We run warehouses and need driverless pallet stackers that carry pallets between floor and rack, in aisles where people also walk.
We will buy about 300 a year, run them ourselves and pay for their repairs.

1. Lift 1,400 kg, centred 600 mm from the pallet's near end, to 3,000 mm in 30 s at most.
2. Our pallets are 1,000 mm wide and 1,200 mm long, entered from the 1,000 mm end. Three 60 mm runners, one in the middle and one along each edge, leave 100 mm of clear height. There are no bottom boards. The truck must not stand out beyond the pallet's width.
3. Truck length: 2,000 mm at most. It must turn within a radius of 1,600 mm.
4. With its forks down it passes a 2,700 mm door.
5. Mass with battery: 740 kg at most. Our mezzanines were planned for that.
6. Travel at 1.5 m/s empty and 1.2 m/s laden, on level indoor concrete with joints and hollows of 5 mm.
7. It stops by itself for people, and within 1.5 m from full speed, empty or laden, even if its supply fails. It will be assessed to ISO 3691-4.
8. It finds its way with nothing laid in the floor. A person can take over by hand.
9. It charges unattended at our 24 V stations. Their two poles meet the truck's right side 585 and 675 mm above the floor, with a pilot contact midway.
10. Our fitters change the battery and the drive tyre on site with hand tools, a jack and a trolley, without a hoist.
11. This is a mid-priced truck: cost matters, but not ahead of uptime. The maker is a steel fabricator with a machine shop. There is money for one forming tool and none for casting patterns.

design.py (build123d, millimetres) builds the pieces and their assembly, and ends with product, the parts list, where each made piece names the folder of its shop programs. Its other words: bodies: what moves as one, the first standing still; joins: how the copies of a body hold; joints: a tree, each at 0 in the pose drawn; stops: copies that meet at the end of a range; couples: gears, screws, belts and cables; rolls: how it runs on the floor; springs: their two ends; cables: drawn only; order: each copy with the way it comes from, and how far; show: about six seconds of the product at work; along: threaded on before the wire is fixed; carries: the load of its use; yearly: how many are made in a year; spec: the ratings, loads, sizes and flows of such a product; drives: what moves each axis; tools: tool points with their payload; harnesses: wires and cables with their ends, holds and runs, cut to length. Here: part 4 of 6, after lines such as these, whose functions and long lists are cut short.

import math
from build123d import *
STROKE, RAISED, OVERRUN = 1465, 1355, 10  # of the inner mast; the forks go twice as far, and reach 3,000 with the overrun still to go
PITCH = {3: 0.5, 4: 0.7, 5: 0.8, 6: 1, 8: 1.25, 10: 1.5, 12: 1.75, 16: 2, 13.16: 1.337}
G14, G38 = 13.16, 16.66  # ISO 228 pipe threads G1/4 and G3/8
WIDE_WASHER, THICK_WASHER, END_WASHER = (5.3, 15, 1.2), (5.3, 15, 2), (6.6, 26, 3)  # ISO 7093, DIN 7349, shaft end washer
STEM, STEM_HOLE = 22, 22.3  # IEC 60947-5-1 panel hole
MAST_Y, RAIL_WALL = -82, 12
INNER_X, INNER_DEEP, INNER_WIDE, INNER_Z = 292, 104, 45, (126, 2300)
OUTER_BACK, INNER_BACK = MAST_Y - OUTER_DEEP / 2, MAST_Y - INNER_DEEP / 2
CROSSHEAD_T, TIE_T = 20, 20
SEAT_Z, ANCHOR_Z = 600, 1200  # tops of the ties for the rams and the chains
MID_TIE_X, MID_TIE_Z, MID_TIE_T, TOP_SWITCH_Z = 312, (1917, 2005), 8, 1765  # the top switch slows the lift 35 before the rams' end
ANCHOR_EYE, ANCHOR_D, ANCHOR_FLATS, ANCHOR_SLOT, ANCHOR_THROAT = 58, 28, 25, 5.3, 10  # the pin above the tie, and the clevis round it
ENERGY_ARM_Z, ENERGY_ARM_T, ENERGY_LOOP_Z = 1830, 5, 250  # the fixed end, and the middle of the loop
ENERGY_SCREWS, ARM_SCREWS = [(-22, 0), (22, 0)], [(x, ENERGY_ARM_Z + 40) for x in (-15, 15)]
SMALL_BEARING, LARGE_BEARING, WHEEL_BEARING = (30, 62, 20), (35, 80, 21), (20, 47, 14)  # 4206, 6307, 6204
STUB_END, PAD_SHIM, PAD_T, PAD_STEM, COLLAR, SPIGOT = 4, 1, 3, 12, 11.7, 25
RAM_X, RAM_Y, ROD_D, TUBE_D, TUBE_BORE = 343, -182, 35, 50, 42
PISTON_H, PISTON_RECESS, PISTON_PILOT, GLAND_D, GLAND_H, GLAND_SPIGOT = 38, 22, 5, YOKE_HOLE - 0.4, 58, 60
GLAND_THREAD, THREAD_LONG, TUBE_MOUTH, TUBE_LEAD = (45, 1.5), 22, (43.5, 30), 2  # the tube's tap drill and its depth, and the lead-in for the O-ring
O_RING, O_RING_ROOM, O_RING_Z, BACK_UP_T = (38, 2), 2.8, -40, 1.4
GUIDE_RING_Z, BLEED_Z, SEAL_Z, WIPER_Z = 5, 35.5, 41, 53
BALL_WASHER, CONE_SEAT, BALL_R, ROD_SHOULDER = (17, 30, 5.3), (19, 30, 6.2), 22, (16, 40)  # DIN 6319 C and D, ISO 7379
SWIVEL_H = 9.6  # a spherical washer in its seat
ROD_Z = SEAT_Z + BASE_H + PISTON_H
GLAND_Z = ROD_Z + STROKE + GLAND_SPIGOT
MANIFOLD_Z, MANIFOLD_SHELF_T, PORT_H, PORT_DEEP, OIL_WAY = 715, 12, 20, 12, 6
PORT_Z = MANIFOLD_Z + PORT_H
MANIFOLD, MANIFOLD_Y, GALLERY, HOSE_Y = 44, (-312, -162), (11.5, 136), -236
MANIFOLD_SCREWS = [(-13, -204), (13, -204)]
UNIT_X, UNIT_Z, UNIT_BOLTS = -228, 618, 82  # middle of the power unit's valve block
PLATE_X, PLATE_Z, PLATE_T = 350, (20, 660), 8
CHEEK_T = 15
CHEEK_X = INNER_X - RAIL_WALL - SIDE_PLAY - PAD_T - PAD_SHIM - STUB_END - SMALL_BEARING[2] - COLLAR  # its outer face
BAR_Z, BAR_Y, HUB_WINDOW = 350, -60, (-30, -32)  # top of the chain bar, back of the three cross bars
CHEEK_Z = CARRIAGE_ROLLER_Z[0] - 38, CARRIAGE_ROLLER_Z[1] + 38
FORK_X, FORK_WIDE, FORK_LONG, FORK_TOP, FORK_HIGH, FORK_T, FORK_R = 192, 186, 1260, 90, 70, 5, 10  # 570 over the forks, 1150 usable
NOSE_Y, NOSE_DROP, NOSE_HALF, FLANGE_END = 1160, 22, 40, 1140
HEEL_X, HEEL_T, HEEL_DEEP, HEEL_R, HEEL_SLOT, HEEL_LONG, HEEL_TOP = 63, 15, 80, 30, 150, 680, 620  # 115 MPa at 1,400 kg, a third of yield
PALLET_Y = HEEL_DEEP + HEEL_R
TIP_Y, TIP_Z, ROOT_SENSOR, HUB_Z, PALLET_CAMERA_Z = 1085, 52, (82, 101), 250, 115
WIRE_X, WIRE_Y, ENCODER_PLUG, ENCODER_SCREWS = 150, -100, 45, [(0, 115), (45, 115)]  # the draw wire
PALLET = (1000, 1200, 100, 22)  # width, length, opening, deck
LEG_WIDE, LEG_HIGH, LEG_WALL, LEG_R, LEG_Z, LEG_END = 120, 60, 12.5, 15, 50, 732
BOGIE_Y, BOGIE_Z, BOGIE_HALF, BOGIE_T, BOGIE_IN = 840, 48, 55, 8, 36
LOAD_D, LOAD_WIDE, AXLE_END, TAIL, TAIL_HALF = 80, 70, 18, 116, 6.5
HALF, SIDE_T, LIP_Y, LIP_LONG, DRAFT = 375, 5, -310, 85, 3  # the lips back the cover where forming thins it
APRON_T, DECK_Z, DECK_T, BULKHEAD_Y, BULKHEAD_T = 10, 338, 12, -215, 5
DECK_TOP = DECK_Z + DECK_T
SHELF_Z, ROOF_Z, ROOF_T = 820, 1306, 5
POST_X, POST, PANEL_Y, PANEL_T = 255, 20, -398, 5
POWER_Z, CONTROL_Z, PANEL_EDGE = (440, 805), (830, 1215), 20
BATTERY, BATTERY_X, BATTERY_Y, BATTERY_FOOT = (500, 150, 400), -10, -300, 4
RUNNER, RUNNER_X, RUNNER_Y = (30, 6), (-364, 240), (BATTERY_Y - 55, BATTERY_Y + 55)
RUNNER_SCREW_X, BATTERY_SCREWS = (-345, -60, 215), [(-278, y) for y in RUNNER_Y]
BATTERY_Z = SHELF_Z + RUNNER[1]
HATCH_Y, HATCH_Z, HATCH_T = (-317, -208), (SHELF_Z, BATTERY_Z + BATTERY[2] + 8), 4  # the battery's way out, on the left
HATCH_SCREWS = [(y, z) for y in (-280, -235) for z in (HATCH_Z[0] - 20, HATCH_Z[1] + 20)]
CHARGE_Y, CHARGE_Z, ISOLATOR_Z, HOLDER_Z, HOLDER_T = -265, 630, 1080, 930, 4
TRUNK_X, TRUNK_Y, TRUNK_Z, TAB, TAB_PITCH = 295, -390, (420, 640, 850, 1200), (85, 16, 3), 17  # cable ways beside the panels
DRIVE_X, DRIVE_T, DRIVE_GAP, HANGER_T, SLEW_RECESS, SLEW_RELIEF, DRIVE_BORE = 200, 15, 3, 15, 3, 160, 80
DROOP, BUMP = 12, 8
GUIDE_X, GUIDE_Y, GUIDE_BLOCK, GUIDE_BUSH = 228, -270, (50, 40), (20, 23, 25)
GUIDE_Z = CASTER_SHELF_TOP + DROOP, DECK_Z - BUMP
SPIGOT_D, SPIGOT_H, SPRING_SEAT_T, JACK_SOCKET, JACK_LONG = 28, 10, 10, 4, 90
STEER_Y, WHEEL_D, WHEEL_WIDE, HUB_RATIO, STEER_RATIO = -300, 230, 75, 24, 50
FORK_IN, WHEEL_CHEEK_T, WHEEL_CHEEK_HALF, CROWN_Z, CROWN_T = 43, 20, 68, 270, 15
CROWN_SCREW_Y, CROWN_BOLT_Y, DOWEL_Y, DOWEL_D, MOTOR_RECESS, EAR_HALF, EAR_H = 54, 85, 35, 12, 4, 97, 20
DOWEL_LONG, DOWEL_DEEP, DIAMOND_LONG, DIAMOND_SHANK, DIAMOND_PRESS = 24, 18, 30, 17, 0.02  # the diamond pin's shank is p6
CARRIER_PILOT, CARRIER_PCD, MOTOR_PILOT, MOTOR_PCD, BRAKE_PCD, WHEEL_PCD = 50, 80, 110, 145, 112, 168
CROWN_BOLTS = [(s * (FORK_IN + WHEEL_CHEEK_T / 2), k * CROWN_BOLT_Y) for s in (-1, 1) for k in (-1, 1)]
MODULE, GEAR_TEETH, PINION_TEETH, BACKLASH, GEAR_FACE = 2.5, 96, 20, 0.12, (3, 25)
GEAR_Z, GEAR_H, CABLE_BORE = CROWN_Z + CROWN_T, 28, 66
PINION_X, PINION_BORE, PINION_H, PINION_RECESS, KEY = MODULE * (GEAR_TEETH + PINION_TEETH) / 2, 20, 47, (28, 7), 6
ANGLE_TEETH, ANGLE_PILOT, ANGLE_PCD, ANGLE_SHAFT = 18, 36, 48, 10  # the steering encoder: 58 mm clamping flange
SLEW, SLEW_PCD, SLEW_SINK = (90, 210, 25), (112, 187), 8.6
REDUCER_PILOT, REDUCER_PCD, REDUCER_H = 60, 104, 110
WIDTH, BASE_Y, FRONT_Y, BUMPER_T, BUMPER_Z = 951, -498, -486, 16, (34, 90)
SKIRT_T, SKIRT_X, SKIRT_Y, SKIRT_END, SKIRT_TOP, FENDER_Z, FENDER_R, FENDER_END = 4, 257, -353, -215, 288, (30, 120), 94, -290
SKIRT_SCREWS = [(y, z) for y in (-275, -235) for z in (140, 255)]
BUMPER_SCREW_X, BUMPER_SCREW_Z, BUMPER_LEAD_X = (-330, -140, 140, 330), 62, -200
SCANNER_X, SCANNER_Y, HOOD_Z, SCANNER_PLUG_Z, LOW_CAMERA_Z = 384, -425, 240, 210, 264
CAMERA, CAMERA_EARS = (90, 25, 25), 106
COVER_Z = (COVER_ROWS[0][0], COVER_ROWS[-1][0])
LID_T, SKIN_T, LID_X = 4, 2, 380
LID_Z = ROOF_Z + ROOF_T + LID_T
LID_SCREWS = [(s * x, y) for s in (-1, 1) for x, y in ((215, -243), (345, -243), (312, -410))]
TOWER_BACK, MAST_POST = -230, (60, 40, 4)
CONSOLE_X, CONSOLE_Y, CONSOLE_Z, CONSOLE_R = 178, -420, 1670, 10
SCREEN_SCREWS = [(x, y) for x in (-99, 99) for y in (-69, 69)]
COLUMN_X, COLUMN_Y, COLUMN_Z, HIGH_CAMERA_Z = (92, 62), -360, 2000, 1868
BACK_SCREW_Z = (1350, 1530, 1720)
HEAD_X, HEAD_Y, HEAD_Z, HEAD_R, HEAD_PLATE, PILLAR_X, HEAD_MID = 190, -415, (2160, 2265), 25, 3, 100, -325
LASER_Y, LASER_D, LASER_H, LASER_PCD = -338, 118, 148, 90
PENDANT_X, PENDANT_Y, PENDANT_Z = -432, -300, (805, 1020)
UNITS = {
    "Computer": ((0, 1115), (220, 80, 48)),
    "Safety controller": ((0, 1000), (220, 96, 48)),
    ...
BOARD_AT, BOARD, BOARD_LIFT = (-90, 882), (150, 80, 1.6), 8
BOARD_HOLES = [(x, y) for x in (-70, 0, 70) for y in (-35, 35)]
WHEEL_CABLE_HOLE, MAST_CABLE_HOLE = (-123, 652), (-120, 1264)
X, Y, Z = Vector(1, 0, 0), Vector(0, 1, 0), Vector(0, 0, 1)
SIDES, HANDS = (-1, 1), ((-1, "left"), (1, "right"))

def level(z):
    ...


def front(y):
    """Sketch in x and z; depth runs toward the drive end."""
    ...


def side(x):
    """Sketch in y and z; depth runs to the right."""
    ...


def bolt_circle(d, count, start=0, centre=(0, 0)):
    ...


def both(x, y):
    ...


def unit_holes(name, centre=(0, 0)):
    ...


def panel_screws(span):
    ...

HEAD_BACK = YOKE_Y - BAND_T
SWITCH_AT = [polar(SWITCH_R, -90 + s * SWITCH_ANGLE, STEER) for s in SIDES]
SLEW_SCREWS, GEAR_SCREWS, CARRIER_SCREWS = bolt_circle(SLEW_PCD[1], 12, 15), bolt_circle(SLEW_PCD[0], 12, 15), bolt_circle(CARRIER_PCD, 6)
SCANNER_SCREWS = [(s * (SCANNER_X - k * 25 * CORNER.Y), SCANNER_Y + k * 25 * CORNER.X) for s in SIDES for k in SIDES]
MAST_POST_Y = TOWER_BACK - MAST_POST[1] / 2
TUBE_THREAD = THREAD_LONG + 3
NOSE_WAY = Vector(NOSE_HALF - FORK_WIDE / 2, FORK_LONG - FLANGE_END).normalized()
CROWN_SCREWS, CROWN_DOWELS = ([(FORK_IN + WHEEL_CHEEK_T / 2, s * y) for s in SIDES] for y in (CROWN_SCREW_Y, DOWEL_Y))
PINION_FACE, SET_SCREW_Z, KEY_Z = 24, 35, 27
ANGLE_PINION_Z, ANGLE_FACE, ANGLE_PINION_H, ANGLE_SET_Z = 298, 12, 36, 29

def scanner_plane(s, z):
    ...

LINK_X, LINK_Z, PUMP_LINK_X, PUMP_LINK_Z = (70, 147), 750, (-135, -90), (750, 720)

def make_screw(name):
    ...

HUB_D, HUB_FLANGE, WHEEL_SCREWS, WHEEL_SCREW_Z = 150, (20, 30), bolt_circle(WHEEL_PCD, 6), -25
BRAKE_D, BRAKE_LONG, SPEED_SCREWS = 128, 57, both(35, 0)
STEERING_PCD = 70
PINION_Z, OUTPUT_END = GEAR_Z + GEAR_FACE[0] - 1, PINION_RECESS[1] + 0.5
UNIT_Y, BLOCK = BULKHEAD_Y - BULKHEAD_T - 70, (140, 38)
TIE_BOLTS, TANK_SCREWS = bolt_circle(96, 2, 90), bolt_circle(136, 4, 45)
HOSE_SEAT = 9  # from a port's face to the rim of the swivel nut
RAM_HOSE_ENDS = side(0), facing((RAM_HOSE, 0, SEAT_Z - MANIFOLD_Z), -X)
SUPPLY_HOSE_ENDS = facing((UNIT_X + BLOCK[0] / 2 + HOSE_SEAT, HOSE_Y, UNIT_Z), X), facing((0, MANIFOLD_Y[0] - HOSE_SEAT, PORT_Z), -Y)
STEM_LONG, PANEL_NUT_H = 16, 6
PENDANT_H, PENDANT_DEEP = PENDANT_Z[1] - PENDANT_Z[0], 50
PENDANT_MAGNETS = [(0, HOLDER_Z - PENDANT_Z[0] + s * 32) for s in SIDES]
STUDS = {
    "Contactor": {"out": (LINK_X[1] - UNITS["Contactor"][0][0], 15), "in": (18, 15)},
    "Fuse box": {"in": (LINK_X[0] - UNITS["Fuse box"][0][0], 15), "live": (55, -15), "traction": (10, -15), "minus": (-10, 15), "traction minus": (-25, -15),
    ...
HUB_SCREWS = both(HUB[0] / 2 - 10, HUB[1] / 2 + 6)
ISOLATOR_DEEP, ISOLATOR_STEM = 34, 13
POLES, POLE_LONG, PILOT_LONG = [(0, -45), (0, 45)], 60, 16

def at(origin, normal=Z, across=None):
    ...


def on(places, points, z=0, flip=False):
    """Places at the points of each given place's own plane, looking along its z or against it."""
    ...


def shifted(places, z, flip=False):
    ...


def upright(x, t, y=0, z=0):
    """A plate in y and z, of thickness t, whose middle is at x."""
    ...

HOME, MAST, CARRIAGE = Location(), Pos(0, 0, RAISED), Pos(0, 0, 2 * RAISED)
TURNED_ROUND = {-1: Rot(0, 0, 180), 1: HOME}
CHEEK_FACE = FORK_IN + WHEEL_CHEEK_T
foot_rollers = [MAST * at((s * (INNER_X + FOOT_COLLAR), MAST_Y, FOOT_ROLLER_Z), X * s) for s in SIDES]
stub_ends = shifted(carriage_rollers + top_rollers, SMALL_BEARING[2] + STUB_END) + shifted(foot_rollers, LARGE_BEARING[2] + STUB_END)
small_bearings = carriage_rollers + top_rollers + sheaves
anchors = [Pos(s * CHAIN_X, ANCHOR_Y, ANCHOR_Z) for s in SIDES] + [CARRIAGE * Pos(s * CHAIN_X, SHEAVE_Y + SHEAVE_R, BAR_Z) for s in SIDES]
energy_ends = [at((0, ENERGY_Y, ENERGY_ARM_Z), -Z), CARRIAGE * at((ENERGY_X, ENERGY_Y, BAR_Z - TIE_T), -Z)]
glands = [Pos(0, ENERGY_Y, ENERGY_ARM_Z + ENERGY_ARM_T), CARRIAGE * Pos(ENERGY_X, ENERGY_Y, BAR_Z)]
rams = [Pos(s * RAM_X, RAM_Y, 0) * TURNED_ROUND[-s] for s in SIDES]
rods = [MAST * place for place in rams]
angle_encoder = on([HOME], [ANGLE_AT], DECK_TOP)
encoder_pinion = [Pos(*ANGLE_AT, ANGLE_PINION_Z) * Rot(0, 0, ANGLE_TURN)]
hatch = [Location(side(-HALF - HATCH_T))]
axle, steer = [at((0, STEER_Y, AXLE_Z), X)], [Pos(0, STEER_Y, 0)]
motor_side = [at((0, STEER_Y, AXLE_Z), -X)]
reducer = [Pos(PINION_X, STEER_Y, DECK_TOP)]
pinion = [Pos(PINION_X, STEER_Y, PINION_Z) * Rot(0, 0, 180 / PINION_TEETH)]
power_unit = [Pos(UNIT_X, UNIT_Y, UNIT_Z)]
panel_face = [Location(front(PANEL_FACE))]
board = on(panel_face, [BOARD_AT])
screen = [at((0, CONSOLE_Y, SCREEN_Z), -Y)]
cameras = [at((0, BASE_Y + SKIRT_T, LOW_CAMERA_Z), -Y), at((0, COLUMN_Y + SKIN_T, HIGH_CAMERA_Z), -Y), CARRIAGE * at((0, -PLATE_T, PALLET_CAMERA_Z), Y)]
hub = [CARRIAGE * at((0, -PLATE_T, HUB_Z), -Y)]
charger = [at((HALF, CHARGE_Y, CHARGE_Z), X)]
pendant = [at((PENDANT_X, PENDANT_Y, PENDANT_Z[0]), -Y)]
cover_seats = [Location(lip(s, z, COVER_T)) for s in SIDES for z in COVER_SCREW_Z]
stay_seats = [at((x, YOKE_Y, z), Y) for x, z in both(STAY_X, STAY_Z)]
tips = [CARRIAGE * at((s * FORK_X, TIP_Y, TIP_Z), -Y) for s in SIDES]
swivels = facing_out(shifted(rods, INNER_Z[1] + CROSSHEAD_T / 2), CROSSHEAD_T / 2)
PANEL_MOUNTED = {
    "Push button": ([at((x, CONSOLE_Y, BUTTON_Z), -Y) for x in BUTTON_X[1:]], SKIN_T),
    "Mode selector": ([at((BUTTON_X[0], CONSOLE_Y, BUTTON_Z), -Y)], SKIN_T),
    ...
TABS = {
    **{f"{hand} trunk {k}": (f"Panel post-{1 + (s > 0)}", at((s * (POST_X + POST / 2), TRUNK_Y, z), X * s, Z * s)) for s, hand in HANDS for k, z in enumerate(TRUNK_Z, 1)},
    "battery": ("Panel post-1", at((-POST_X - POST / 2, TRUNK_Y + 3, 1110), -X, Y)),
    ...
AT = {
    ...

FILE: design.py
    **dict.fromkeys(("Foot bearing inner", "Foot bearing outer"), foot_rollers),
    **dict.fromkeys(("Roller bore circlip", "Roller shaft circlip"), shifted(small_bearings, SMALL_BEARING[2])),
    **dict.fromkeys(("Foot bore circlip", "Foot shaft circlip"), shifted(foot_rollers, LARGE_BEARING[2])),
    "Pad shim": stub_ends,
    "Thrust pad": shifted(stub_ends, PAD_SHIM),
    "Chain anchor": anchors,
    "Anchor nut": shifted(anchors, -TIE_T, True),
    "Anchor lock nut": anchors,
    "Chain end": shifted(anchors, ANCHOR_EYE),
    "Chain pin": [place * at((ANCHOR_FLATS / 2, 0, ANCHOR_EYE), X) for place in anchors],
    "Chain pin clip": [place * at((-ANCHOR_FLATS / 2 - 0.2, 0, ANCHOR_EYE), -X) for place in anchors],
    "Energy chain end": energy_ends,
    "Energy chain screw": on(energy_ends, ENERGY_SCREWS, 3),
    "Chain arm screw": [at((x, BULKHEAD_Y + MID_TIE_T + ENERGY_ARM_T, z), Y) for x, z in ARM_SCREWS],
    "Cable gland": glands,
    "Ram base": shifted(rams, SEAT_Z),
    "Ram nut": shifted(rams, SEAT_Z - TIE_T, True),
    **dict.fromkeys(("Ram tube", "Ram gland"), shifted(rams, GLAND_Z)),
    "Guide ring": shifted(rams, GLAND_Z + GUIDE_RING_Z),
    "Rod seal": shifted(rams, GLAND_Z + SEAL_Z + 0.5),
    "Rod wiper": shifted(rams, GLAND_Z + WIPER_Z),
    "Gland O-ring": shifted(rams, GLAND_Z + O_RING_Z),
    "Gland back-up ring": shifted(rams, GLAND_Z + O_RING_Z + O_RING_ROOM / 2),
    "Bleed plug": [place * at((GLAND_D / 2, 0, GLAND_Z + BLEED_Z), X) for place in rams],
    "Ram piston": shifted(rods, ROD_Z - PISTON_H),
    "Ram rod": shifted(rods, ROD_Z - PISTON_PILOT),
    "Piston screw": shifted(rods, ROD_Z - PISTON_H + PISTON_RECESS, True),
    "Conical seat": swivels,
    "Spherical washer": shifted(swivels, SWIVEL_H, True),
    "Rod screw": shifted(rods, INNER_Z[1] - SWIVEL_H + ROD_SHOULDER[1]),
    "Oil manifold": [Pos(0, 0, MANIFOLD_Z)],
    "Manifold screw": on([HOME], MANIFOLD_SCREWS, PORT_Z + PORT_H),

    "Hose adapter": [at((s * MANIFOLD / 2, RAM_Y, PORT_Z), X * s) for s in SIDES] + [at((0, MANIFOLD_Y[0], PORT_Z), -Y)],
    "Burst valve": [at((s * (RAM_X - MANIFOLD / 2), RAM_Y, SEAT_Z + PORT_H), X * -s) for s in SIDES],
    "Port adapter": [at((UNIT_X + BLOCK[0] / 2, HOSE_Y, UNIT_Z), X)],
    "Ram hose": [Pos(s * (MANIFOLD / 2 + HOSE_SEAT), RAM_Y, PORT_Z) * TURNED_ROUND[s] for s in SIDES],
    **dict.fromkeys(("Valve block", "Oil tank", "Pump motor", "Lowering valve"), power_unit),
    "Power unit screw": [at((UNIT_X + s * UNIT_BOLTS / 2, BULKHEAD_Y, UNIT_Z), Y) for s in SIDES],
    "Carriage plate": [CARRIAGE * Location(front(0))],
    "Carriage cheek": [CARRIAGE * upright(s * (CHEEK_X - CHEEK_T / 2), CHEEK_T) for s in SIDES],
    "Chain bar": [CARRIAGE * Pos(0, 0, BAR_Z - TIE_T)],
    "Top bar": [CARRIAGE * Pos(0, 0, HEEL_TOP - 40)],
    "Bottom bar": [CARRIAGE * Pos(0, 0, CHEEK_Z[0] + 6)],
    "Fork": [CARRIAGE * Pos(s * FORK_X, 0, FORK_TOP) for s in SIDES],
    "Nose cheek": [CARRIAGE * at((s * FORK_X + k * FORK_WIDE / 2, FLANGE_END, FORK_TOP), way.cross(Z), way) * Pos(0, 0, -FORK_T * (k > 0))
                   for s in SIDES for k in SIDES for way in [Vector(k * NOSE_WAY.X, NOSE_WAY.Y)]],
    "Heel plate": [CARRIAGE * upright(s * FORK_X + k * (HEEL_X + HEEL_T / 2), HEEL_T) for s in SIDES for k in SIDES],
    "Tip bracket": tips,
    "Tip sensor": shifted(tips, 0, True),
    "Pallet sensor": [CARRIAGE * at((x, 0, z), Y) for x, z in both(*ROOT_SENSOR)],
    "Carriage hub": hub,
    "Hub screw": on(hub, HUB_SCREWS, 3),
    "Wire eye": [CARRIAGE * at((WIRE_X, WIRE_Y, BAR_Z - TIE_T), -Z)],
    "Pallet": [CARRIAGE * Pos(0, PALLET_Y, FORK_TOP)],
    **dict.fromkeys(("Drive wheel", "Drive tyre", "Hub ring", "Hub sun shaft"), axle),
    "Hub carrier": motor_side + axle,
    "Wheel screw": on(axle, WHEEL_SCREWS, WHEEL_SCREW_Z, True),
    "Motor cheek": shifted(motor_side, FORK_IN),
    "Brake cheek": shifted(axle, FORK_IN),
    "Carrier screw": on(axle, CARRIER_SCREWS, CHEEK_FACE),
    "Traction motor": shifted(motor_side, CHEEK_FACE),
    "Traction rotor": shifted(axle, -CHEEK_FACE, True),
    "Motor screw": on(motor_side, bolt_circle(MOTOR_PCD, 4, 45), CHEEK_FACE + 12),
    **dict.fromkeys(("Brake", "Brake disc"), shifted(axle, CHEEK_FACE)),
    "Brake screw": on(axle, bolt_circle(BRAKE_PCD, 3, 30), CHEEK_FACE + BRAKE_LONG),
    "Speed encoder": shifted(axle, CHEEK_FACE + BRAKE_LONG),
    "Speed encoder screw": on(axle, SPEED_SCREWS, CHEEK_FACE + BRAKE_LONG + 2),
    "Crown plate": shifted(steer, CROWN_Z),
    "Crown dowel": on(steer, CROWN_DOWELS[:1], CROWN_Z - DOWEL_LONG / 2),
    "Crown diamond pin": on(steer, CROWN_DOWELS[1:], CROWN_Z - (DOWEL_DEEP + DIAMOND_SHANK) / 2),
    "Crown screw": on(steer, CROWN_SCREWS, GEAR_Z),
    "Ear bolt": on(steer, CROWN_BOLTS[:2], CROWN_Z - EAR_H, True),
    "Crown bolt": on(steer, CROWN_BOLTS[2:], CROWN_Z, True),
    "Slewing gear": shifted(steer, GEAR_Z),
    "Gear screw": on(steer, GEAR_SCREWS, GEAR_Z + 9, True),
    **dict.fromkeys(("Slewing inner ring", "Slewing outer ring"), shifted(steer, GEAR_Z + GEAR_H)),
    "Slewing screw": on(steer, SLEW_SCREWS, GEAR_Z + GEAR_H + SLEW_SINK, True),
    "Steering reducer": reducer,
    "Reducer screw": on(reducer, bolt_circle(REDUCER_PCD, 4, 45), 10),
    **dict.fromkeys(("Steering input", "Steering motor", "Steering rotor"), shifted(reducer, REDUCER_H)),
    "Steering motor screw": on(reducer, bolt_circle(STEERING_PCD, 4, 45), REDUCER_H + 7.5),
    **dict.fromkeys(("Steering output", "Steering pinion", "Pinion key"), pinion),
    "Pinion set screw": [pinion[0] * at((0, -PINION_BORE / 2 - 10, SET_SCREW_Z), -Y), encoder_pinion[0] * at((0, 1 - ANGLE_SHAFT / 2 - 10, ANGLE_SET_Z), -Y)],
    "Pinion washer": shifted(pinion, PINION_RECESS[1], True),
    "Pinion screw": shifted(pinion, PINION_RECESS[1] - END_WASHER[2], True),
    "Angle encoder": angle_encoder,
    "Angle encoder shaft": shifted(encoder_pinion, DECK_TOP - ANGLE_PINION_Z),
    "Angle encoder screw": on(angle_encoder, bolt_circle(ANGLE_PCD, 3, 45), -DRIVE_T, True),
    "Encoder pinion": encoder_pinion,
    "Steering switch": on([HOME], SWITCH_AT, DECK_TOP),
    "Top switch": [at((0, BULKHEAD_Y + MID_TIE_T, TOP_SWITCH_Z), Y)],
    "Top switch screw": [at((s * 13, BULKHEAD_Y + MID_TIE_T + 6, TOP_SWITCH_Z + s * 13), Y) for s in SIDES],
    "Height encoder": [Pos(WIRE_X, OUTER_BACK, 0)],
    "Encoder screw": [at((WIRE_X + x, OUTER_BACK - APRON_T, z), -Y) for x, z in ENCODER_SCREWS],
    "Scanner shelf": [Pos(0, 0, FENDER_Z[1] - SKIRT_T)],
    "Skirt cap": [Pos(0, 0, SKIRT_TOP - SKIRT_T)],
    "Scanner hood": [Location(scanner_plane(s, HOOD_Z)) * Rot(-90, 0, 0) for s in SIDES],
    "Safety scanner": [Location(scanner_plane(s, FENDER_Z[1])) * Rot(-90, 0, 0) for s in SIDES],
    "Scanner screw": on([HOME], SCANNER_SCREWS, FENDER_Z[1] - SKIRT_T, True),
    "Skirt nut": [at((s * (HALF - SIDE_T), y, z), X * -s) for s in SIDES for y, z in SKIRT_SCREWS],
    "Skirt screw": [at((s * (HALF + SKIRT_T), y, z), X * s) for s in SIDES for y, z in SKIRT_SCREWS],
    "Bumper screw": [at((x, BASE_Y + SKIRT_T, BUMPER_SCREW_Z), Y) for x in BUMPER_SCREW_X],
    "Depth camera": cameras,
    "Camera screw": on(cameras[:1], both(CAMERA_EARS / 2, 0), SKIRT_T) + on(cameras[1:2], both(CAMERA_EARS / 2, 0), SKIN_T),
    "Pallet camera screw": on(cameras[2:], both(CAMERA_EARS / 2, 0), PLATE_T),
    "Cover": [Location(front(0))],
    "Cover washer": cover_seats,
    "Cover screw": shifted(cover_seats, WIDE_WASHER[2]),
    "Lid": [Pos(0, 0, LID_Z - LID_T)],
    "Lid rim": [Pos(0, 0, COVER_Z[1] + 1)],
    "Lid screw": on([HOME], LID_SCREWS, LID_Z),
    "Console top": [Pos(0, 0, CONSOLE_Z - SKIN_T)],
    "Column": [Pos(0, COLUMN_Y, CONSOLE_Z)],
    "Column cap": [Pos(0, 0, COLUMN_Z)],
    "Back cover": [Location(front(TOWER_BACK + SKIN_T))],
    "Back cover screw": [at((0, TOWER_BACK + SKIN_T, z), Y) for z in BACK_SCREW_Z],
    "Sensor post": [Pos(0, MAST_POST_Y, LID_Z)],
    "Head floor": [Pos(0, 0, HEAD_Z[0])],
    "Head back": [Location(front(HEAD_BACK))],
    "Head pillar": on([HOME], both(PILLAR_X, HEAD_MID), HEAD_Z[0] + HEAD_PLATE),
    "Head top": [Pos(0, 0, HEAD_Z[1] - HEAD_PLATE)],
    "Head screw": on([HOME], both(PILLAR_X, HEAD_MID), HEAD_Z[1]),
    "Stay washer": stay_seats,
    "Stay screw": shifted(stay_seats, THICK_WASHER[2]),
    "Navigation laser": [Pos(0, LASER_Y, HEAD_Z[0])],
    "Laser screw": on([HOME], bolt_circle(LASER_PCD, 4, 45, (0, LASER_Y)), HEAD_Z[0] + HEAD_PLATE),
    **dict.fromkeys(("Screen", "Screen glass"), screen),
    "Screen screw": on(screen, SCREEN_SCREWS, -SKIN_T, True),
    **{name: places for name, (places, _) in PANEL_MOUNTED.items()},
    "Panel nut": [p for places, t in PANEL_MOUNTED.values() for p in shifted(places, -t, True)] + [at((HALF, CHARGE_Y, ISOLATOR_Z), X)],
    "Stop mushroom": PANEL_MOUNTED["Stop button"][0],
    "Pendant holder": [Pos(-HALF - HATCH_T, PENDANT_Y, HOLDER_Z)],
    "Holder screw": [at((-HALF - HATCH_T - HOLDER_T, PENDANT_Y + 40, HOLDER_Z + s * 30), -X) for s in SIDES],
    "Pendant": pendant,
    "Pendant magnet": on(pendant, PENDANT_MAGNETS),
    "Pendant stop": on(pendant, [(0, PENDANT_H - 48)], PENDANT_DEEP),
    **dict.fromkeys(("Power panel", "Control panel"), [Location(front(PANEL_Y))]),
    "Deck grommet": on([HOME], both(TRUNK_X, TRUNK_Y), DECK_Z),
    "Wall grommet": on([Location(front(BULKHEAD_Y))], [MAST_CABLE_HOLE]),
    "Window grommet": on(panel_face, [WHEEL_CABLE_HOLE], -PANEL_T),
    "Panel screw": on(panel_face, panel_screws(POWER_Z) + panel_screws(CONTROL_Z)),
    **{name: on(panel_face, [centre]) for name, (centre, _) in UNITS.items()},
    "Unit screw": on(panel_face, [p for name, (centre, _) in UNITS.items() for p in unit_holes(name, centre)], 3),
    "Copper link": on(panel_face, [(0, LINK_Z)], UNITS["Contactor"][1][2]),
    "Pump link": on(panel_face, [(0, z) for z in PUMP_LINK_Z], UNITS["Pump drive"][1][2]),
    "Terminal nut": on(charger, [*POLES, (0, 0)], -14, True)
    + on(panel_face, [(x, LINK_Z) for x in LINK_X] + [(x, z) for x in PUMP_LINK_X for z in PUMP_LINK_Z], UNITS["Contactor"][1][2] + 3),
    "IO board": shifted(board, BOARD_LIFT),
    "Board spacer": on(board, BOARD_HOLES),
    "Board screw": on(board, BOARD_HOLES, BOARD_LIFT + BOARD[2]),
    "Battery runner": [Pos(0, y, SHELF_Z) for y in RUNNER_Y],
    "Runner screw": [Pos(x, y, BATTERY_Z) for y in RUNNER_Y for x in RUNNER_SCREW_X],
    "Battery stop": [Pos(0, BATTERY_Y, BATTERY_Z + 10)],
    "Battery": [Pos(BATTERY_X, BATTERY_Y, BATTERY_Z)],
    "Battery hatch": hatch,
    "Hatch screw": on(hatch, HATCH_SCREWS, 0, True),
    "Battery screw": on([HOME], BATTERY_SCREWS, BATTERY_Z + BATTERY_FOOT),
    "Isolator": [at((HALF - SIDE_T, CHARGE_Y, ISOLATOR_Z), X)],
    "Isolator knob": [at((HALF - SIDE_T + ISOLATOR_STEM, CHARGE_Y, ISOLATOR_Z), X)],
    "Charging block": charger,
    "Charging contact": on(charger, POLES),
    "Pilot contact": charger,
    "Charging screw": on(charger, [(0, s * 85) for s in SIDES], 8),
    **dict.fromkeys(("Left side plate", "Right side plate", "Mid tie", "Head band", "Fender", "Skirt", "Bumper", "Console", "Head wall", "Energy chain arm", "Supply hose"), [HOME]),
}

# Screws and nuts are set with medium threadlocker, but for those on the ABS cover and on terminals
SCREWS = {
    "Caster screw": "ISO4762 M8x20", "Pin screw": "ISO4762 M8x20", "Piston screw": "ISO4762 M12x30", "Ear bolt": "ISO4762 M10x55",
    "Manifold screw": "ISO4762 M6x50", "Power unit screw": "ISO4762 M10x20", "Hub screw": "ISO4762 M4x10", "Wheel screw": "ISO4762 M8x55",
    "Carrier screw": "ISO10642 M8x30", "Motor screw": "ISO4762 M8x25", "Brake screw": "ISO4762 M6x65", "Crown screw": "ISO10642 M10x30",
    "Crown bolt": "ISO4762 M10x35", "Gear screw": "ISO4762 M8x35", "Slewing screw": "ISO4762 M8x25", "Reducer screw": "ISO4762 M6x20",
    "Steering motor screw": "ISO4762 M5x16", "Pinion set screw": "ISO4026 M6x10", "Top switch screw": "ISO4762 M5x12", "Encoder screw": "ISO7380 M6x20",
    "Scanner screw": "ISO4762 M5x12", "Skirt screw": "ISO7380 M8x16", "Bumper screw": "ISO7380 M5x10", "Camera screw": "ISO7380 M4x10",
    "Pallet camera screw": "ISO7380 M4x16", "Cover screw": "ISO7380 M5x10", "Lid screw": "ISO7380 M5x10", "Back cover screw": "ISO7380 M4x6",
    "Head screw": "ISO7380 M5x12", "Stay screw": "ISO7380 M5x12", "Laser screw": "ISO4762 M5x10", "Screen screw": "ISO4762 M4x8",
    "Holder screw": "ISO7380 M5x8", "Panel screw": "ISO4762 M5x12", "Unit screw": "ISO4762 M4x8", "Board screw": "ISO4762 M3x16",
    "Battery screw": "ISO4762 M6x16", "Charging screw": "ISO7380 M5x14", "Runner screw": "ISO10642 M5x12", "Hatch screw": "ISO7380 M5x10",
    "Jack bolt": f"ISO4017 M12x{JACK_LONG}", "Arm bolt": "ISO4762 M12x30", "Pinion screw": "ISO7380 M6x16", "Angle encoder screw": "ISO4762 M4x20",
    "Speed encoder screw": "ISO4762 M4x8", "Energy chain screw": "ISO4762 M5x10", "Chain arm screw": "ISO4762 M5x12",
}


def copies(name, part):
    return [place * part for place in AT[name]]


def screws(name):
    return copies(name, make_screw(name))


def each(*names):
    return [f"{name}-{k + 1}" for name in names for k in range(len(AT[name]))]


def nth(k, *names):
    return [f"{name}-{k}" for name in names]


def pair(k, *names):
    """The two copies that belong to the k-th of something."""
    return nth(2 * k - 1, *names) + nth(2 * k, *names)


def plane_of(copy):
    name, _, k = copy.rpartition("-")
    return Plane(AT[name][int(k) - 1])


def listed(vector):
    return [round(v, 4) + 0 for v in Vector(vector)]


# ---- What each piece is

BLACK, TEAL = "#1e2226 paint", "#27b5ad plastic"


def made(material, finish, *names):
    return {name: {"folder": name.lower().replace(" ", "_"), "material": material, "finish": finish} for name in names}


def bought(what, material, finish, grams, threads=None, **more):
    return {"bought": what, "material": material, "finish": finish, "grams": grams, **({"threads": threads} if threads else {}), **more}


def threads(plane, d, depth, points=((0, 0),), male=False, pitch=None):
    return [{"male": male, "d": d, "pitch": pitch or PITCH[d], "from": listed(plane.from_local_coords((x, y, 0))), "to": listed(plane.from_local_coords((x, y, depth)))} for x, y in points]


def panel_part(what, finish, grams, material="PC"):
    return bought(what, material, finish, grams, threads(Plane.XY, STEM, -STEM_LONG, male=True, pitch=1.5))


def fitting(what, port):
    return bought(what, "steel", "zinc steel", 35, threads(Plane.XY, port, -10, male=True, pitch=PITCH[G14]) + threads(level(7), G14, 11, male=True))


def hose_line(what, grams, ends):
    nuts = [thread for end in ends for thread in threads(end, G14, 9)]
    return bought(f"hydraulic hose assembly EN 857 2SC DN6, 400 bar, G 1/4 swivel nuts, {what}", "rubber NBR with wire braid", "black rubber", grams, nuts, flexible=True)


def studs(unit, *keys):
    return threads(level(UNITS[unit][1][2]), 8, 13, [STUDS[unit][key] for key in keys], True)


def circlip(what, grams):
    return bought(what, "spring steel", "blackened spring steel", grams, flexible=True)


CASTER = "heavy swivel castor, top plate 100 x 85, 125 x 50 polyurethane, 400 kg"
DRIVE_WHEEL = "drive wheel 230 x 75, polyurethane on cast iron, 1200 kg"
HUB_REDUCER = "planetary hub reducer 24:1, 350 N m peak, 500 N m in an emergency stop, with sealed wheel bearings"
TRACTION_MOTOR = "flat servo motor 120 frame, 115 long, 24 V, 1.5 kW, 3000 rpm, 4.8 N m, 14.4 N m peak, with encoder"
BRAKE = "two-stage spring-applied brake 16 N m (4 + 12), two coils 24 V, 30 W in all, bore 19, 128 x 57, flange"
ANGLE_ENCODER = "safety multi-turn absolute encoder 58 mm, SIL 2, 24 V 2 W"
SLEWING_BEARING = "sealed crossed roller bearing 90 x 210 x 25, bolted, static 76.8 kN"
STEERING_REDUCER = "planetary reducer 50:1, 80 frame, 110 N m"
STEERING_MOTOR = "servo motor 60 frame, 24 V, 400 W, 3000 rpm, 1.27 N m, multi-turn absolute encoder"
POWER_UNIT = "hydraulic power unit 24 V 2.2 kW, gear pump 2.5 ml, 200 bar, 5 l, with check, relief and proportional lowering valves"
LEAF_CHAIN = "leaf chain LH1044 with anchor pins, 67 kN"
STOP_BUTTON = "short emergency stop switch with yellow collar, two opening contacts, 24 V"
TOUCH_SCREEN = "7 inch panel touch screen, USB-C, 5 W"
PENDANT = "hand pendant with stop button, 24 V"
ISOLATOR = "battery isolator switch 24 V 250 A with screw-on knob"
CHARGER = "charging plate, 2 poles and a pilot, 100 A"

PIECES = {
    **made("structural steel S355", BLACK, "Outer rail", "Leg", "Nose bar", "Nose tie", "Leg gusset", "Foot plate", "Sole plate", "Apron", "Deck", "Bulkhead", "Seat tie", "Anchor tie", "Head yoke",
           "Steering stop", "Caster shelf", "Caster web", "Drive plate", "Guide hanger", "Guide block", "Spring spigot", "Spring rib", "Spring arm", "Bogie plate", "Inner rail",
           "Rail rib", "Inner tie", "Crosshead", "Crosshead rib", "Sheave lug", "Roller stub", "Foot stub", "Ram base", "Ram tube", "Manifold shelf", "Carriage plate", "Carriage cheek",
           "Chain bar", "Top bar", "Bottom bar", "Heel plate", "Fork", "Nose cheek", "Motor cheek", "Brake cheek", "Crown plate"),
    **made("mild steel S235", BLACK, "Left side plate", "Right side plate", "Side strip", "Mid tie", "Head band", "Battery shelf", "Battery stop", "Battery hatch", "Panel post", "Roof", "Tie tab",
           "Cable rail", "Energy chain arm", "Tip bracket", "Wheel guard", "Guard top", "Fender", "Scanner shelf", "Skirt", "Skirt cap", "Scanner hood", "Lid", "Sensor post",
           "Head floor", "Head back", "Head pillar", "Head top", "Pendant holder"),
    **made("steel DC01", BLACK, "Lid rim", "Console", "Console top", "Column", "Column cap", "Back cover", "Head wall"),
    **made("steel DC01", "zinc steel", "Caster shim"),
    **made("steel C45", "zinc steel", "Guide post", "Spring seat", "Bogie pin", "Roller axle", "Flange pin"),
    **made("steel C45", "blackened steel", "Sheave", "Encoder pinion"),
    **made("alloy steel 42CrMo4", "blackened steel", "Chain anchor", "Slewing gear", "Steering pinion"),
    **made("case-hardening steel 16MnCr5", "blackened steel", "Guide roller", "Foot roller"),
    **made("hardened shaft steel", "chrome", "Ram rod"),
    **made("ductile iron", "blackened steel", "Ram gland"),
    **made("phosphor bronze", "bronze", "Ram piston"),
    **made("acetal (POM)", "black plastic", "Thrust pad", "Battery runner"),
    **made("aluminium 6061-T6", "aluminium", "Oil manifold"),
    **made("aluminium 5052-H32", "aluminium", "Power panel", "Control panel"),
    **made("spring steel", "blackened steel", "Drive spring"),
    **made("copper", "copper", "Copper link", "Pump link"),
    **made("ABS", TEAL, "Cover"),
    **made("FR4", "green", "IO board"),
    **{name: {"bought": size, "finish": "blackened steel"} for name, size in SCREWS.items()},
    "Anchor nut": {"bought": "ISO4032 M16"},
    "Ram nut": {"bought": "ISO4032 M16"},
    "Jack nut": {"bought": "ISO4032 M12"},
    "Anchor lock nut": {"bought": "ISO4035 M16"},
    "Terminal nut": {"bought": "ISO4032 M8"},
    "Crown dowel": {"bought": "ISO2338 12x24"},
    "Crown diamond pin": bought("small-head diamond locating pin, hardened, shank 12 p6 x 17, head 9.95 x 13", "tool steel", "ground steel", 20),
    "Wheel bearing inner": {"bought": "BEARING 6204"},
    "Wheel bearing outer": {"bought": "BEARING 6204"},
    "Roller bearing inner": bought("sealed double-row ball bearing 4206 C3, 30 x 62 x 20, static 20.8 kN", "bearing steel", "ground steel", 90),
    "Roller bearing outer": bought("sealed double-row ball bearing 4206 C3, 30 x 62 x 20, static 20.8 kN", "bearing steel", "ground steel", 200),
    "Foot bearing inner": bought("sealed ball bearing 6307 C3, 35 x 80 x 21, static 19 kN", "bearing steel", "ground steel", 140),
    "Foot bearing outer": bought("sealed ball bearing 6307 C3, 35 x 80 x 21, static 19 kN", "bearing steel", "ground steel", 320),
    "Post circlip": circlip("circlip DIN 471 20 x 1.2", 1.4),
    "Bogie circlip": circlip("circlip DIN 471 20 x 1.2", 1.4),
    "Roller shaft circlip": circlip("circlip DIN 471 30 x 1.5", 3.2),
    "Foot shaft circlip": circlip("circlip DIN 471 35 x 1.5", 4),
    "Roller bore circlip": circlip("circlip DIN 472 62 x 2", 12),
    "Foot bore circlip": circlip("circlip DIN 472 80 x 2.5", 22),
    "Guide bush": bought("wrapped composite bush 20 x 23 x 25, PTFE lined", "bronze", "bronze", 19),
    "Cover washer": bought("wide washer ISO 7093, 5.3 x 15 x 1.2", "steel", "blackened steel", 1.5),
    "Axle shim": bought("shim ring washer DIN 988 20 x 28 x 1", "steel", "steel", 2.4),
    "Pin shim": bought("shim ring washer DIN 988 20 x 28 x 1", "steel", "steel", 2.4),
    "Pinion washer": bought("shaft end washer 6.6 x 26 x 3", "steel", "zinc steel", 12),
    "Pinion key": bought("key DIN 6885, 6 x 6 x 32", "steel C45", "steel", 9),
    "Board spacer": bought("spacer sleeve 3.2 x 6 x 8", "PA6", "white plastic", 0.2),
    "Panel nut": bought("panel nut M22 x 1.5", "brass", "nickel", 10, threads(Plane.XY, STEM, PANEL_NUT_H, pitch=1.5)),
    "Energy chain end": bought("energy chain 30 x 30, bend radius 63, with end brackets", "PA6", "black plastic", 16),
    "Cable gland": bought("cable gland M20 x 1.5, 5 to 9 mm", "PA6", "black plastic", 12, threads(Plane.XY, 20, -9, male=True, pitch=1.5)),
    "Chain end": bought(LEAF_CHAIN, "alloy steel", "blackened steel", 90),
    "Chain pin": bought(LEAF_CHAIN, "alloy steel", "steel", 7),
    "Load roller": bought("load roller 80 x 70, polyurethane on steel, 600 kg", "polyurethane on steel", "#d9822b plastic", 1100),
    "Caster plate": bought(CASTER, "steel", "zinc steel", 520),
    "Caster fork": bought(CASTER, "steel", "zinc steel", 600),
    "Caster wheel": bought(CASTER, "polyurethane on cast iron", "#d9822b plastic", 1500),
    "Drive wheel": bought(DRIVE_WHEEL, "cast iron", "black paint", 5200),
    "Drive tyre": bought(DRIVE_WHEEL, "polyurethane", "#d9822b plastic", 980),
    "Hub carrier": bought(HUB_REDUCER, "steel", "steel", 1500, threads(level(FORK_IN), 8, -18, CARRIER_SCREWS)),
    "Hub ring": bought(HUB_REDUCER, "steel", "blackened steel", 4100, threads(level(HUB_FLANGE[0]), 8, HUB_FLANGE[1] - HUB_FLANGE[0], WHEEL_SCREWS)),
    "Hub sun shaft": bought(HUB_REDUCER, "steel", "steel", 1500),
    "Traction motor": bought(TRACTION_MOTOR, "aluminium", "black paint", 4700),
    "Traction rotor": bought(TRACTION_MOTOR, "steel", "steel", 1900),
    "Brake": bought(BRAKE, "steel", "zinc steel", 3500, threads(level(BRAKE_LONG), 4, -8, SPEED_SCREWS)),
    "Brake disc": bought(BRAKE, "aluminium", "black", 220),
    "Speed encoder": bought("safety incremental encoder 58 mm, hollow shaft 12, SIL 2, 24 V 1 W", "aluminium", "aluminium", 250),
    "Angle encoder": bought(ANGLE_ENCODER, "aluminium", "aluminium", 260, threads(Plane.XY, 4, 8, bolt_circle(ANGLE_PCD, 3, 45))),
    "Angle encoder shaft": bought(ANGLE_ENCODER, "stainless steel", "steel", 50),
    "Slewing outer ring": bought(SLEWING_BEARING, "bearing steel", "ground steel", 3040),
    "Slewing inner ring": bought(SLEWING_BEARING, "bearing steel", "ground steel", 1860, threads(Plane.XY, 8, SLEW[2], GEAR_SCREWS)),
    "Steering reducer": bought(STEERING_REDUCER, "aluminium", "aluminium", 1700, threads(level(REDUCER_H), 5, -12, bolt_circle(STEERING_PCD, 4, 45))),
    "Steering output": bought(STEERING_REDUCER, "steel", "steel", 900, threads(level(OUTPUT_END), 6, 16)),
    "Steering input": bought(STEERING_REDUCER, "steel", "steel", 200),
    "Steering motor": bought(STEERING_MOTOR, "aluminium", "black paint", 1000),
    "Steering rotor": bought(STEERING_MOTOR, "steel", "steel", 500),
    "Valve block": bought(POWER_UNIT, "aluminium", "aluminium", 2800, threads(front(BLOCK[0] / 2), 10, 18, both(UNIT_BOLTS / 2, 0))
                          + threads(side(BLOCK[0] / 2), G38, -14, [(HOSE_Y - UNIT_Y, 0)], pitch=PITCH[G14]) + threads(side(-BLOCK[0] / 2), 20, 14, [(-25, 0)], pitch=1.5)
                          + threads(level(BLOCK[1] / 2), 6, -12, TIE_BOLTS) + threads(level(-BLOCK[1] / 2), 6, 12, TANK_SCREWS)),
    "Oil tank": bought(POWER_UNIT, "HDPE", "white plastic", 6000, threads(level(-BLOCK[1] / 2), 6, 10, TANK_SCREWS, True)),
    "Pump motor": bought(POWER_UNIT, "steel", "black paint", 7800, threads(level(BLOCK[1] / 2), 6, -10, TIE_BOLTS, True)),
    "Lowering valve": bought(POWER_UNIT, "steel", "black plastic", 400, threads(side(-BLOCK[0] / 2), 20, 12, [(-25, 0)], True, 1.5)),
    "Hose adapter": fitting("hydraulic adapter G1/4 x G1/4 with captive seal, 400 bar", G14),
    "Burst valve": fitting("hose-burst valve adapter G1/4 x G1/4 with captive seal, 350 bar", G14),
    "Port adapter": fitting("hydraulic adapter G3/8 x G1/4 with captive seal, 400 bar", G38),
    "Ram hose": hose_line("two 90 degree elbows, 535 mm", 320, RAM_HOSE_ENDS),
    "Supply hose": hose_line("one straight end, one 90 degree elbow, 530 mm", 290, SUPPLY_HOSE_ENDS),
    "Rod seal": bought("U-cup rod seal 35 x 45 x 7, 400 bar", "polyurethane rubber", "blue rubber", 4),
    "Rod wiper": bought("rod wiper seal 35 x 43 x 7", "rubber NBR", "black rubber", 3),
    "Guide ring": bought("slit guide ring 35 x 40 x 25, clips into its groove", "phenolic laminate", "#8a5a2b plastic", 9),
    "Gland O-ring": {"bought": "ORING 38x2", "material": "rubber NBR"},
    "Gland back-up ring": bought("scarf-cut back-up ring 38.8 x 42 x 1.4", "PTFE", "white plastic", 0.6, flexible=True),
    "Bleed plug": bought("bleed plug M6 x 1 taper, with thread sealant", "steel", "zinc steel", 1.5, threads(Plane.XY, 6, -8, male=True)),
    "Stay washer": bought("thick washer DIN 7349, 5.3 x 15 x 2", "steel", "blackened steel", 2.4),
    "Spherical washer": bought("spherical washer DIN 6319 C, 17 x 30 x 5.3, case hardened", "steel", "blackened steel", 13),
    "Conical seat": bought("conical seat washer DIN 6319 D, 19 x 30 x 6.2, case hardened", "steel", "blackened steel", 18),
    "Rod screw": bought("shoulder screw ISO 7379, shoulder 16 x 40, thread M12", "alloy steel", "blackened steel", 115, threads(level(-ROD_SHOULDER[1]), 12, -18, male=True)),
    "Pad shim": bought("shim ring washer DIN 988 13 x 19, stacked 0 to 3 thick", "steel", "steel", 1.2),
    "Skirt nut": bought("hexagon weld nut DIN 929 M8", "mild steel", "steel", 6, threads(Plane.XY, 8, 6.5)),
    "Chain pin clip": {"bought": "DIN6799 5"},
    "Deck grommet": bought("open rubber grommet for a 44 hole in 12 plate", "rubber EPDM", "black rubber", 7),
    "Wall grommet": bought("open rubber grommet for a 44 hole in 5 plate", "rubber EPDM", "black rubber", 5),
    "Window grommet": bought("rubber grommet strip for 5 plate, 390 long", "rubber EPDM", "black rubber", 13),
    "Safety scanner": bought("safety laser scanner, 270 degrees, 32 field sets picked over a safe data link, two warning outputs, 24 V 5 W", "aluminium", "black plastic", 700, threads(Plane.XY, 5, 10, both(25, 0))),
    "Navigation laser": bought("navigation laser scanner, Ethernet, 24 V 8 W", "aluminium", "#14161c plastic", 1100, threads(Plane.XY, 5, -10, bolt_circle(LASER_PCD, 4, 45))),
    "Depth camera": bought("depth camera 0.2 to 5 m, USB, 3 W", "aluminium", "aluminium", 80, threads(Plane.XY, 4, -7, both(CAMERA_EARS / 2, 0))),
    "Screen": bought(TOUCH_SCREEN, "ABS", "#2b3036 plastic", 600, threads(Plane.XY, 4, 7.5, SCREEN_SCREWS)),
    "Screen glass": bought(TOUCH_SCREEN, "PC", "#d5dff2 plastic", 30),
    "Push button": panel_part("metal push button 22 mm, 1 NO, 24 V", "stainless steel", 25, "stainless steel"),
    "Mode selector": panel_part("selector switch 22 mm, manual or automatic, three contacts, 24 V", "stainless steel", 28, "stainless steel"),
    "Stop button": panel_part(STOP_BUTTON, "#e0a526 plastic", 30),
    "Stop mushroom": bought(STOP_BUTTON, "PC", "red plastic", 14),
    "Pendant socket": panel_part("panel socket with hooded plug, 8 poles, with lead", "black plastic", 160),
    "Green lamp": panel_part("LED dome lamp 56 mm, green, 24 V 2 W", "#35f0c0 plastic", 60),
    "Amber lamp": panel_part("LED turn lamp 56 mm, amber, 24 V 2 W", "#c08a28 plastic", 45),
    "Beacon": panel_part("LED beacon 44 mm, red, 24 V 2 W", "#a5302c plastic", 55),
    "Spot lamp": panel_part("LED floor spot, blue, 24 V 3 W", "black plastic", 110),
    "Sounder": panel_part("panel sounder 64 mm, 24 V 1 W", "#5c6168 plastic", 50),
    "Antenna": panel_part("Wi-Fi puck antenna with coax lead", "black plastic", 40),
    "Pendant": bought(PENDANT, "ABS", "#e2b060 plastic", 420),
    "Pendant magnet": {"bought": "MAGNET 30x5"},
    "Pendant stop": bought(PENDANT, "ABS", "red plastic", 10),
    "Bumper": bought("safety switch edge on its aluminium rail, bent to order", "aluminium", "black rubber", 1100, threads(front(BASE_Y), 5, 8, [(x, BUMPER_SCREW_Z) for x in BUMPER_SCREW_X])),
    "Tip sensor": bought("photoelectric sensor M18, 24 V, with lead", "brass", "nickel", 60, threads(Plane.XY, 18, -14, male=True, pitch=1)),
    "Pallet sensor": bought("diffuse photoelectric sensor M18, 24 V, with lead", "brass", "nickel", 70, threads(Plane.XY, 18, -14, male=True, pitch=1)),
    "Steering switch": bought("inductive proximity sensor M12, 4 mm range, 24 V", "brass", "nickel", 45, threads(Plane.XY, 12, -62, male=True, pitch=1)),
    "Top switch": bought("inductive proximity sensor, flanged, 10 mm range, 24 V", "PBT", "black plastic", 70),
    "Height encoder": bought("two-channel draw-wire encoder 4 m, CANopen Safety, 24 V", "aluminium", "aluminium", 900, threads(front(0), 6, -12, ENCODER_SCREWS)),
    "Wire eye": bought("draw-wire end fitting M6", "stainless steel", "steel", 8, threads(Plane.XY, 6, -12, male=True)),
    "Carriage hub": bought("gigabit Ethernet sensor hub with USB camera port, powered over Ethernet, 10 W", "aluminium", "black paint", 350),
    "Computer": bought("fanless vehicle computer with Wi-Fi, two powered Ethernet ports and a 120 ohm CAN terminator, 24 V 50 W", "aluminium", "dark grey paint", 1300),
    "Safety controller": bought("safety controller with speed and angle monitor, two channels, CANopen Safety, two scanner links, two tested two-pole brake outputs 2 A, 24 V 6 W",
                                "PC", "yellow plastic", 700),
    "Converter": bought("DC/DC stabiliser 24 V to 24 V, 8 A, common minus, with a capacitor store for 2 s", "aluminium", "aluminium", 400),
    "Contactor": bought("line contactor 24 V 250 A", "PBT", "black plastic", 450, studs("Contactor", "out")),
    "Fuse box": bought("fuse box with minus bar: pump 125 A, traction 125 A, steering 25 A, control 10 A, computer 5 A, board 5 A, safety 4 A, key 3 A", "PBT", "dark grey plastic", 750,
                       studs("Fuse box", "in", "pump", "pump minus")),
    "Pump drive": bought("DC pump controller 24 V, 150 A, PWM speed input with ramps", "aluminium", "aluminium", 550, studs("Pump drive", "plus", "minus")),
    "Traction drive": bought("servo drive 24 V, 75 A, 200 A peak, CAN with a 120 ohm terminator, key input with precharge, safe torque off", "aluminium", "aluminium", 1500),
    "Steering drive": bought("servo drive 24 V, 20 A, 50 A peak, CAN, key input with precharge, safe torque off", "aluminium", "aluminium", 500),
    "Battery": bought("LiFePO4 battery pack 24 V 180 Ah with BMS protection, CAN, thermistors, 160 A fuse and a charge port fused at 100 A, switched by a pilot",
                      "steel", "dark grey paint", 58000),
    "Isolator": bought(ISOLATOR, "PBT", "red plastic", 220, threads(Plane.XY, STEM, ISOLATOR_STEM, male=True, pitch=1.5) + threads(level(ISOLATOR_STEM), 6, -9)),
    "Isolator knob": bought(ISOLATOR, "PBT", "black plastic", 10, threads(Plane.XY, 6, -8, male=True)),
    "Charging block": bought(CHARGER, "PA6", "black plastic", 150),
    "Charging contact": bought(CHARGER, "copper", "copper", 120, threads(level(-14), 8, -19, male=True)),
    "Pilot contact": bought(CHARGER, "copper", "copper", 45, threads(level(-14), 8, -19, male=True)),
    "Pallet": bought("open-bottom wooden pallet 1000 x 1200", "pine", "pine", 22000, prop=True),
}
PIECES["Ram tube"]["threads"] = threads(Plane.XY, GLAND_THREAD[0], -TUBE_THREAD, pitch=GLAND_THREAD[1])
PIECES["Ram gland"]["threads"] = threads(level(-THREAD_LONG), GLAND_THREAD[0], THREAD_LONG - 3, male=True, pitch=GLAND_THREAD[1])

# ---- Bodies and joints

TWO = (1, 2)
# Each roller: its copy, its bearing, the body that carries it
ROLLERS = ([(f"Guide roller-{k}", "Roller", k, "carriage" if k < 5 else "chassis") for k in range(1, 7)] + [(f"Sheave-{k}", "Roller", 6 + k, "inner mast") for k in TWO]
           + [(f"Foot roller-{k}", "Foot", k, "inner mast") for k in TWO])
JOURNALS = each("Roller stub")[:4] + nth(1, "Flange pin") + nth(2, "Flange pin") + each("Roller stub")[4:] + each("Foot stub")


def spoken(copy):
    return copy.lower().replace("-", " ")

def tabs_on(*names):
    return [tab for tab, (copy, _) in zip(each("Tie tab"), TABS.values()) if copy in each(*names)]


def inner_rings(body):
    return [f"{kind} bearing inner-{k}" for _, kind, k, carrier in ROLLERS if carrier == body]


BODIES = {
    "chassis": ["Apron-1"],
    "inner mast": each("Inner rail", "Rail rib", "Inner tie", "Crosshead", "Crosshead rib", "Sheave lug", "Foot stub", "Foot shaft circlip", "Ram rod", "Ram piston", "Piston screw", "Rod screw")
    + each("Spherical washer", "Conical seat") + inner_rings("inner mast") + pair(3, "Roller stub") + pair(4, "Roller shaft circlip", "Pad shim", "Thrust pad"),
    "carriage": each("Carriage plate", "Carriage cheek", "Chain bar", "Top bar", "Bottom bar", "Fork", "Nose cheek", "Heel plate", "Tip bracket", "Tip sensor", "Pallet sensor", "Carriage hub", "Hub screw", "Wire eye", "Pallet camera screw")
    + inner_rings("carriage") + [c for k in TWO for c in pair(k, "Roller stub", "Roller shaft circlip", "Pad shim", "Thrust pad")]
    + pair(2, "Chain anchor", "Anchor nut", "Anchor lock nut", "Chain end", "Chain pin", "Chain pin clip", "Energy chain screw") + ["Depth camera-3", "Energy chain end-2", "Cable gland-2"],
    "pallet": ["Pallet-1"],
    "drive module": each("Drive plate", "Guide hanger", "Guide block", "Guide bush", "Spring spigot", "Slewing outer ring", "Slewing screw", "Steering reducer", "Reducer screw",
                         "Steering motor", "Steering motor screw", "Steering switch", "Angle encoder", "Angle encoder screw"),
    "wheel fork": each("Motor cheek", "Brake cheek", "Hub carrier", "Carrier screw", "Traction motor", "Motor screw", "Brake", "Brake screw", "Crown plate", "Crown dowel", "Crown diamond pin",
                       "Crown screw", "Crown bolt", "Ear bolt", "Slewing gear", "Gear screw", "Slewing inner ring", "Speed encoder", "Speed encoder screw") + tabs_on("Motor cheek", "Brake cheek"),
    "drive wheel": each("Drive wheel", "Drive tyre", "Hub ring", "Wheel screw"),
    "traction rotor": each("Traction rotor", "Hub sun shaft", "Brake disc"),
    "pinion": each("Steering pinion", "Steering output", "Pinion key", "Pinion washer", "Pinion screw") + ["Pinion set screw-1"],
    "encoder pinion": each("Encoder pinion", "Angle encoder shaft") + ["Pinion set screw-2"],
    "steering rotor": each("Steering rotor", "Steering input"),
    **{spoken(copy): [copy, *nth(k, f"{kind} bearing outer", f"{kind} bore circlip")] for copy, kind, k, _ in ROLLERS},
    **{spoken(copy): [copy] for copy in each("Caster fork", "Caster wheel")},
    **{f"bogie {k}": pair(k, "Bogie plate", "Roller axle") + [c for n in (2 * k - 1, 2 * k) for c in pair(n, "Wheel bearing inner", "Axle shim")] for k in TWO},
    **{f"load roller {k}": [f"Load roller-{k}", *pair(k, "Wheel bearing outer")] for k in range(1, 5)},
}


def hinge(name, parent, body, copy, **more):
    plane = plane_of(copy)
    return {"name": name, "type": "hinge", "on": parent, "moves": body, "at": listed(plane.origin), "axis": listed(X if abs(plane.z_dir.X) > 0.5 else Z), **more}


def swing(reach, offset, gap):
    """Degrees that a point, reach out from a pivot and offset toward a face, turns to close the gap to that face."""
    return round(math.degrees(math.asin((offset + gap) / math.hypot(reach, offset)) - math.atan2(offset, reach)), 2)


LIFT = [-RAISED, STROKE - RAISED]
BOGIE_RANGE = [s * swing(TAIL, TAIL_HALF - s * (LEG_Z - BOGIE_Z), LEG_HIGH / 2 - LEG_WALL - TAIL_HALF) for s in SIDES]
JOINTS = [
    {"name": "lift", "type": "slide", "on": "chassis", "moves": "inner mast", "at": [RAM_X, RAM_Y, GLAND_Z], "axis": [0, 0, 1], "range": LIFT},
    {"name": "carriage", "type": "slide", "on": "inner mast", "moves": "carriage", "at": [0, MAST_Y, BAR_Z + 2 * RAISED], "axis": [0, 0, 1], "range": LIFT},
    {"name": "pallet", "type": "slide", "on": "carriage", "moves": "pallet", "at": [0, PALLET[1] / 2, FORK_TOP + 2 * RAISED], "axis": [0, 0, 1], "range": [0, 150], "loose": True},
    {"name": "suspension", "type": "slide", "on": "chassis", "moves": "drive module", "at": [GUIDE_X, GUIDE_Y, sum(GUIDE_Z) / 2], "axis": [0, 0, 1], "range": [-DROOP, BUMP]},
    hinge("steer", "drive module", "wheel fork", "Slewing inner ring-1", range=[-90, 90]),
    hinge("traction", "wheel fork", "drive wheel", "Hub ring-1"),
    hinge("traction rotor", "wheel fork", "traction rotor", "Hub sun shaft-1"),
    hinge("pinion", "drive module", "pinion", "Steering reducer-1"),
    hinge("encoder pinion", "drive module", "encoder pinion", "Angle encoder-1"),
    hinge("steering rotor", "drive module", "steering rotor", "Steering rotor-1"),
    *(hinge(spoken(copy), carrier, spoken(copy), copy) for copy, _, _, carrier in ROLLERS),
    *(hinge(f"caster swivel {k}", "chassis", f"caster fork {k}", f"Caster fork-{k}") for k in TWO),
    *(hinge(f"caster wheel {k}", f"caster fork {k}", f"caster wheel {k}", f"Caster wheel-{k}") for k in TWO),
    *(hinge(f"bogie {k}", "chassis", f"bogie {k}", f"Bogie pin-{k}", range=BOGIE_RANGE) for k in TWO),
    *(hinge(f"load roller {k}", f"bogie {(k + 1) // 2}", f"load roller {k}", f"Load roller-{k}") for k in range(1, 5)),
]
COUPLES = [
    {"follows": "carriage", "drive": "lift", "ratio": 1, "cable": True},  # by the two leaf chains, drawn as cables
    {"follows": "pinion", "drive": "steer", "ratio": -GEAR_TEETH / PINION_TEETH, "between": ["Steering pinion-1", "Slewing gear-1"]},
    {"follows": "encoder pinion", "drive": "steer", "ratio": -GEAR_TEETH / ANGLE_TEETH, "between": ["Encoder pinion-1", "Slewing gear-1"]},
    {"follows": "steering rotor", "drive": "pinion", "ratio": STEER_RATIO, "between": ["Steering input-1", "Steering output-1"], "unit": True},
    {"follows": "traction rotor", "drive": "traction", "ratio": -HUB_RATIO, "between": ["Hub sun shaft-1", "Hub ring-1"], "unit": True},
]
STOPS = [
    {"joint": "lift", "at": LIFT[0], "between": ["Ram piston-1", "Ram base-1"]},
    {"joint": "lift", "at": LIFT[1], "between": ["Ram piston-1", "Ram gland-1"]},
    {"joint": "suspension", "at": -DROOP, "between": ["Guide block-2", "Caster shelf-2"]},
    {"joint": "suspension", "at": BUMP, "between": ["Guide block-2", "Deck-1"]},
    *({"joint": f"bogie {k}", "at": angle, "between": [f"Bogie plate-{2 * k}", f"Leg-{k}"]} for k in TWO for angle in BOGIE_RANGE),
]


def joined(how, first, second):
    """Joins two rows of copies; the shorter row is shared out evenly along the longer."""
    a, b = (each(row) if isinstance(row, str) else row for row in (first, second))
    count = max(len(a), len(b))
    return [[a[k * len(a) // count], b[k * len(b) // count], how] for k in range(count)]
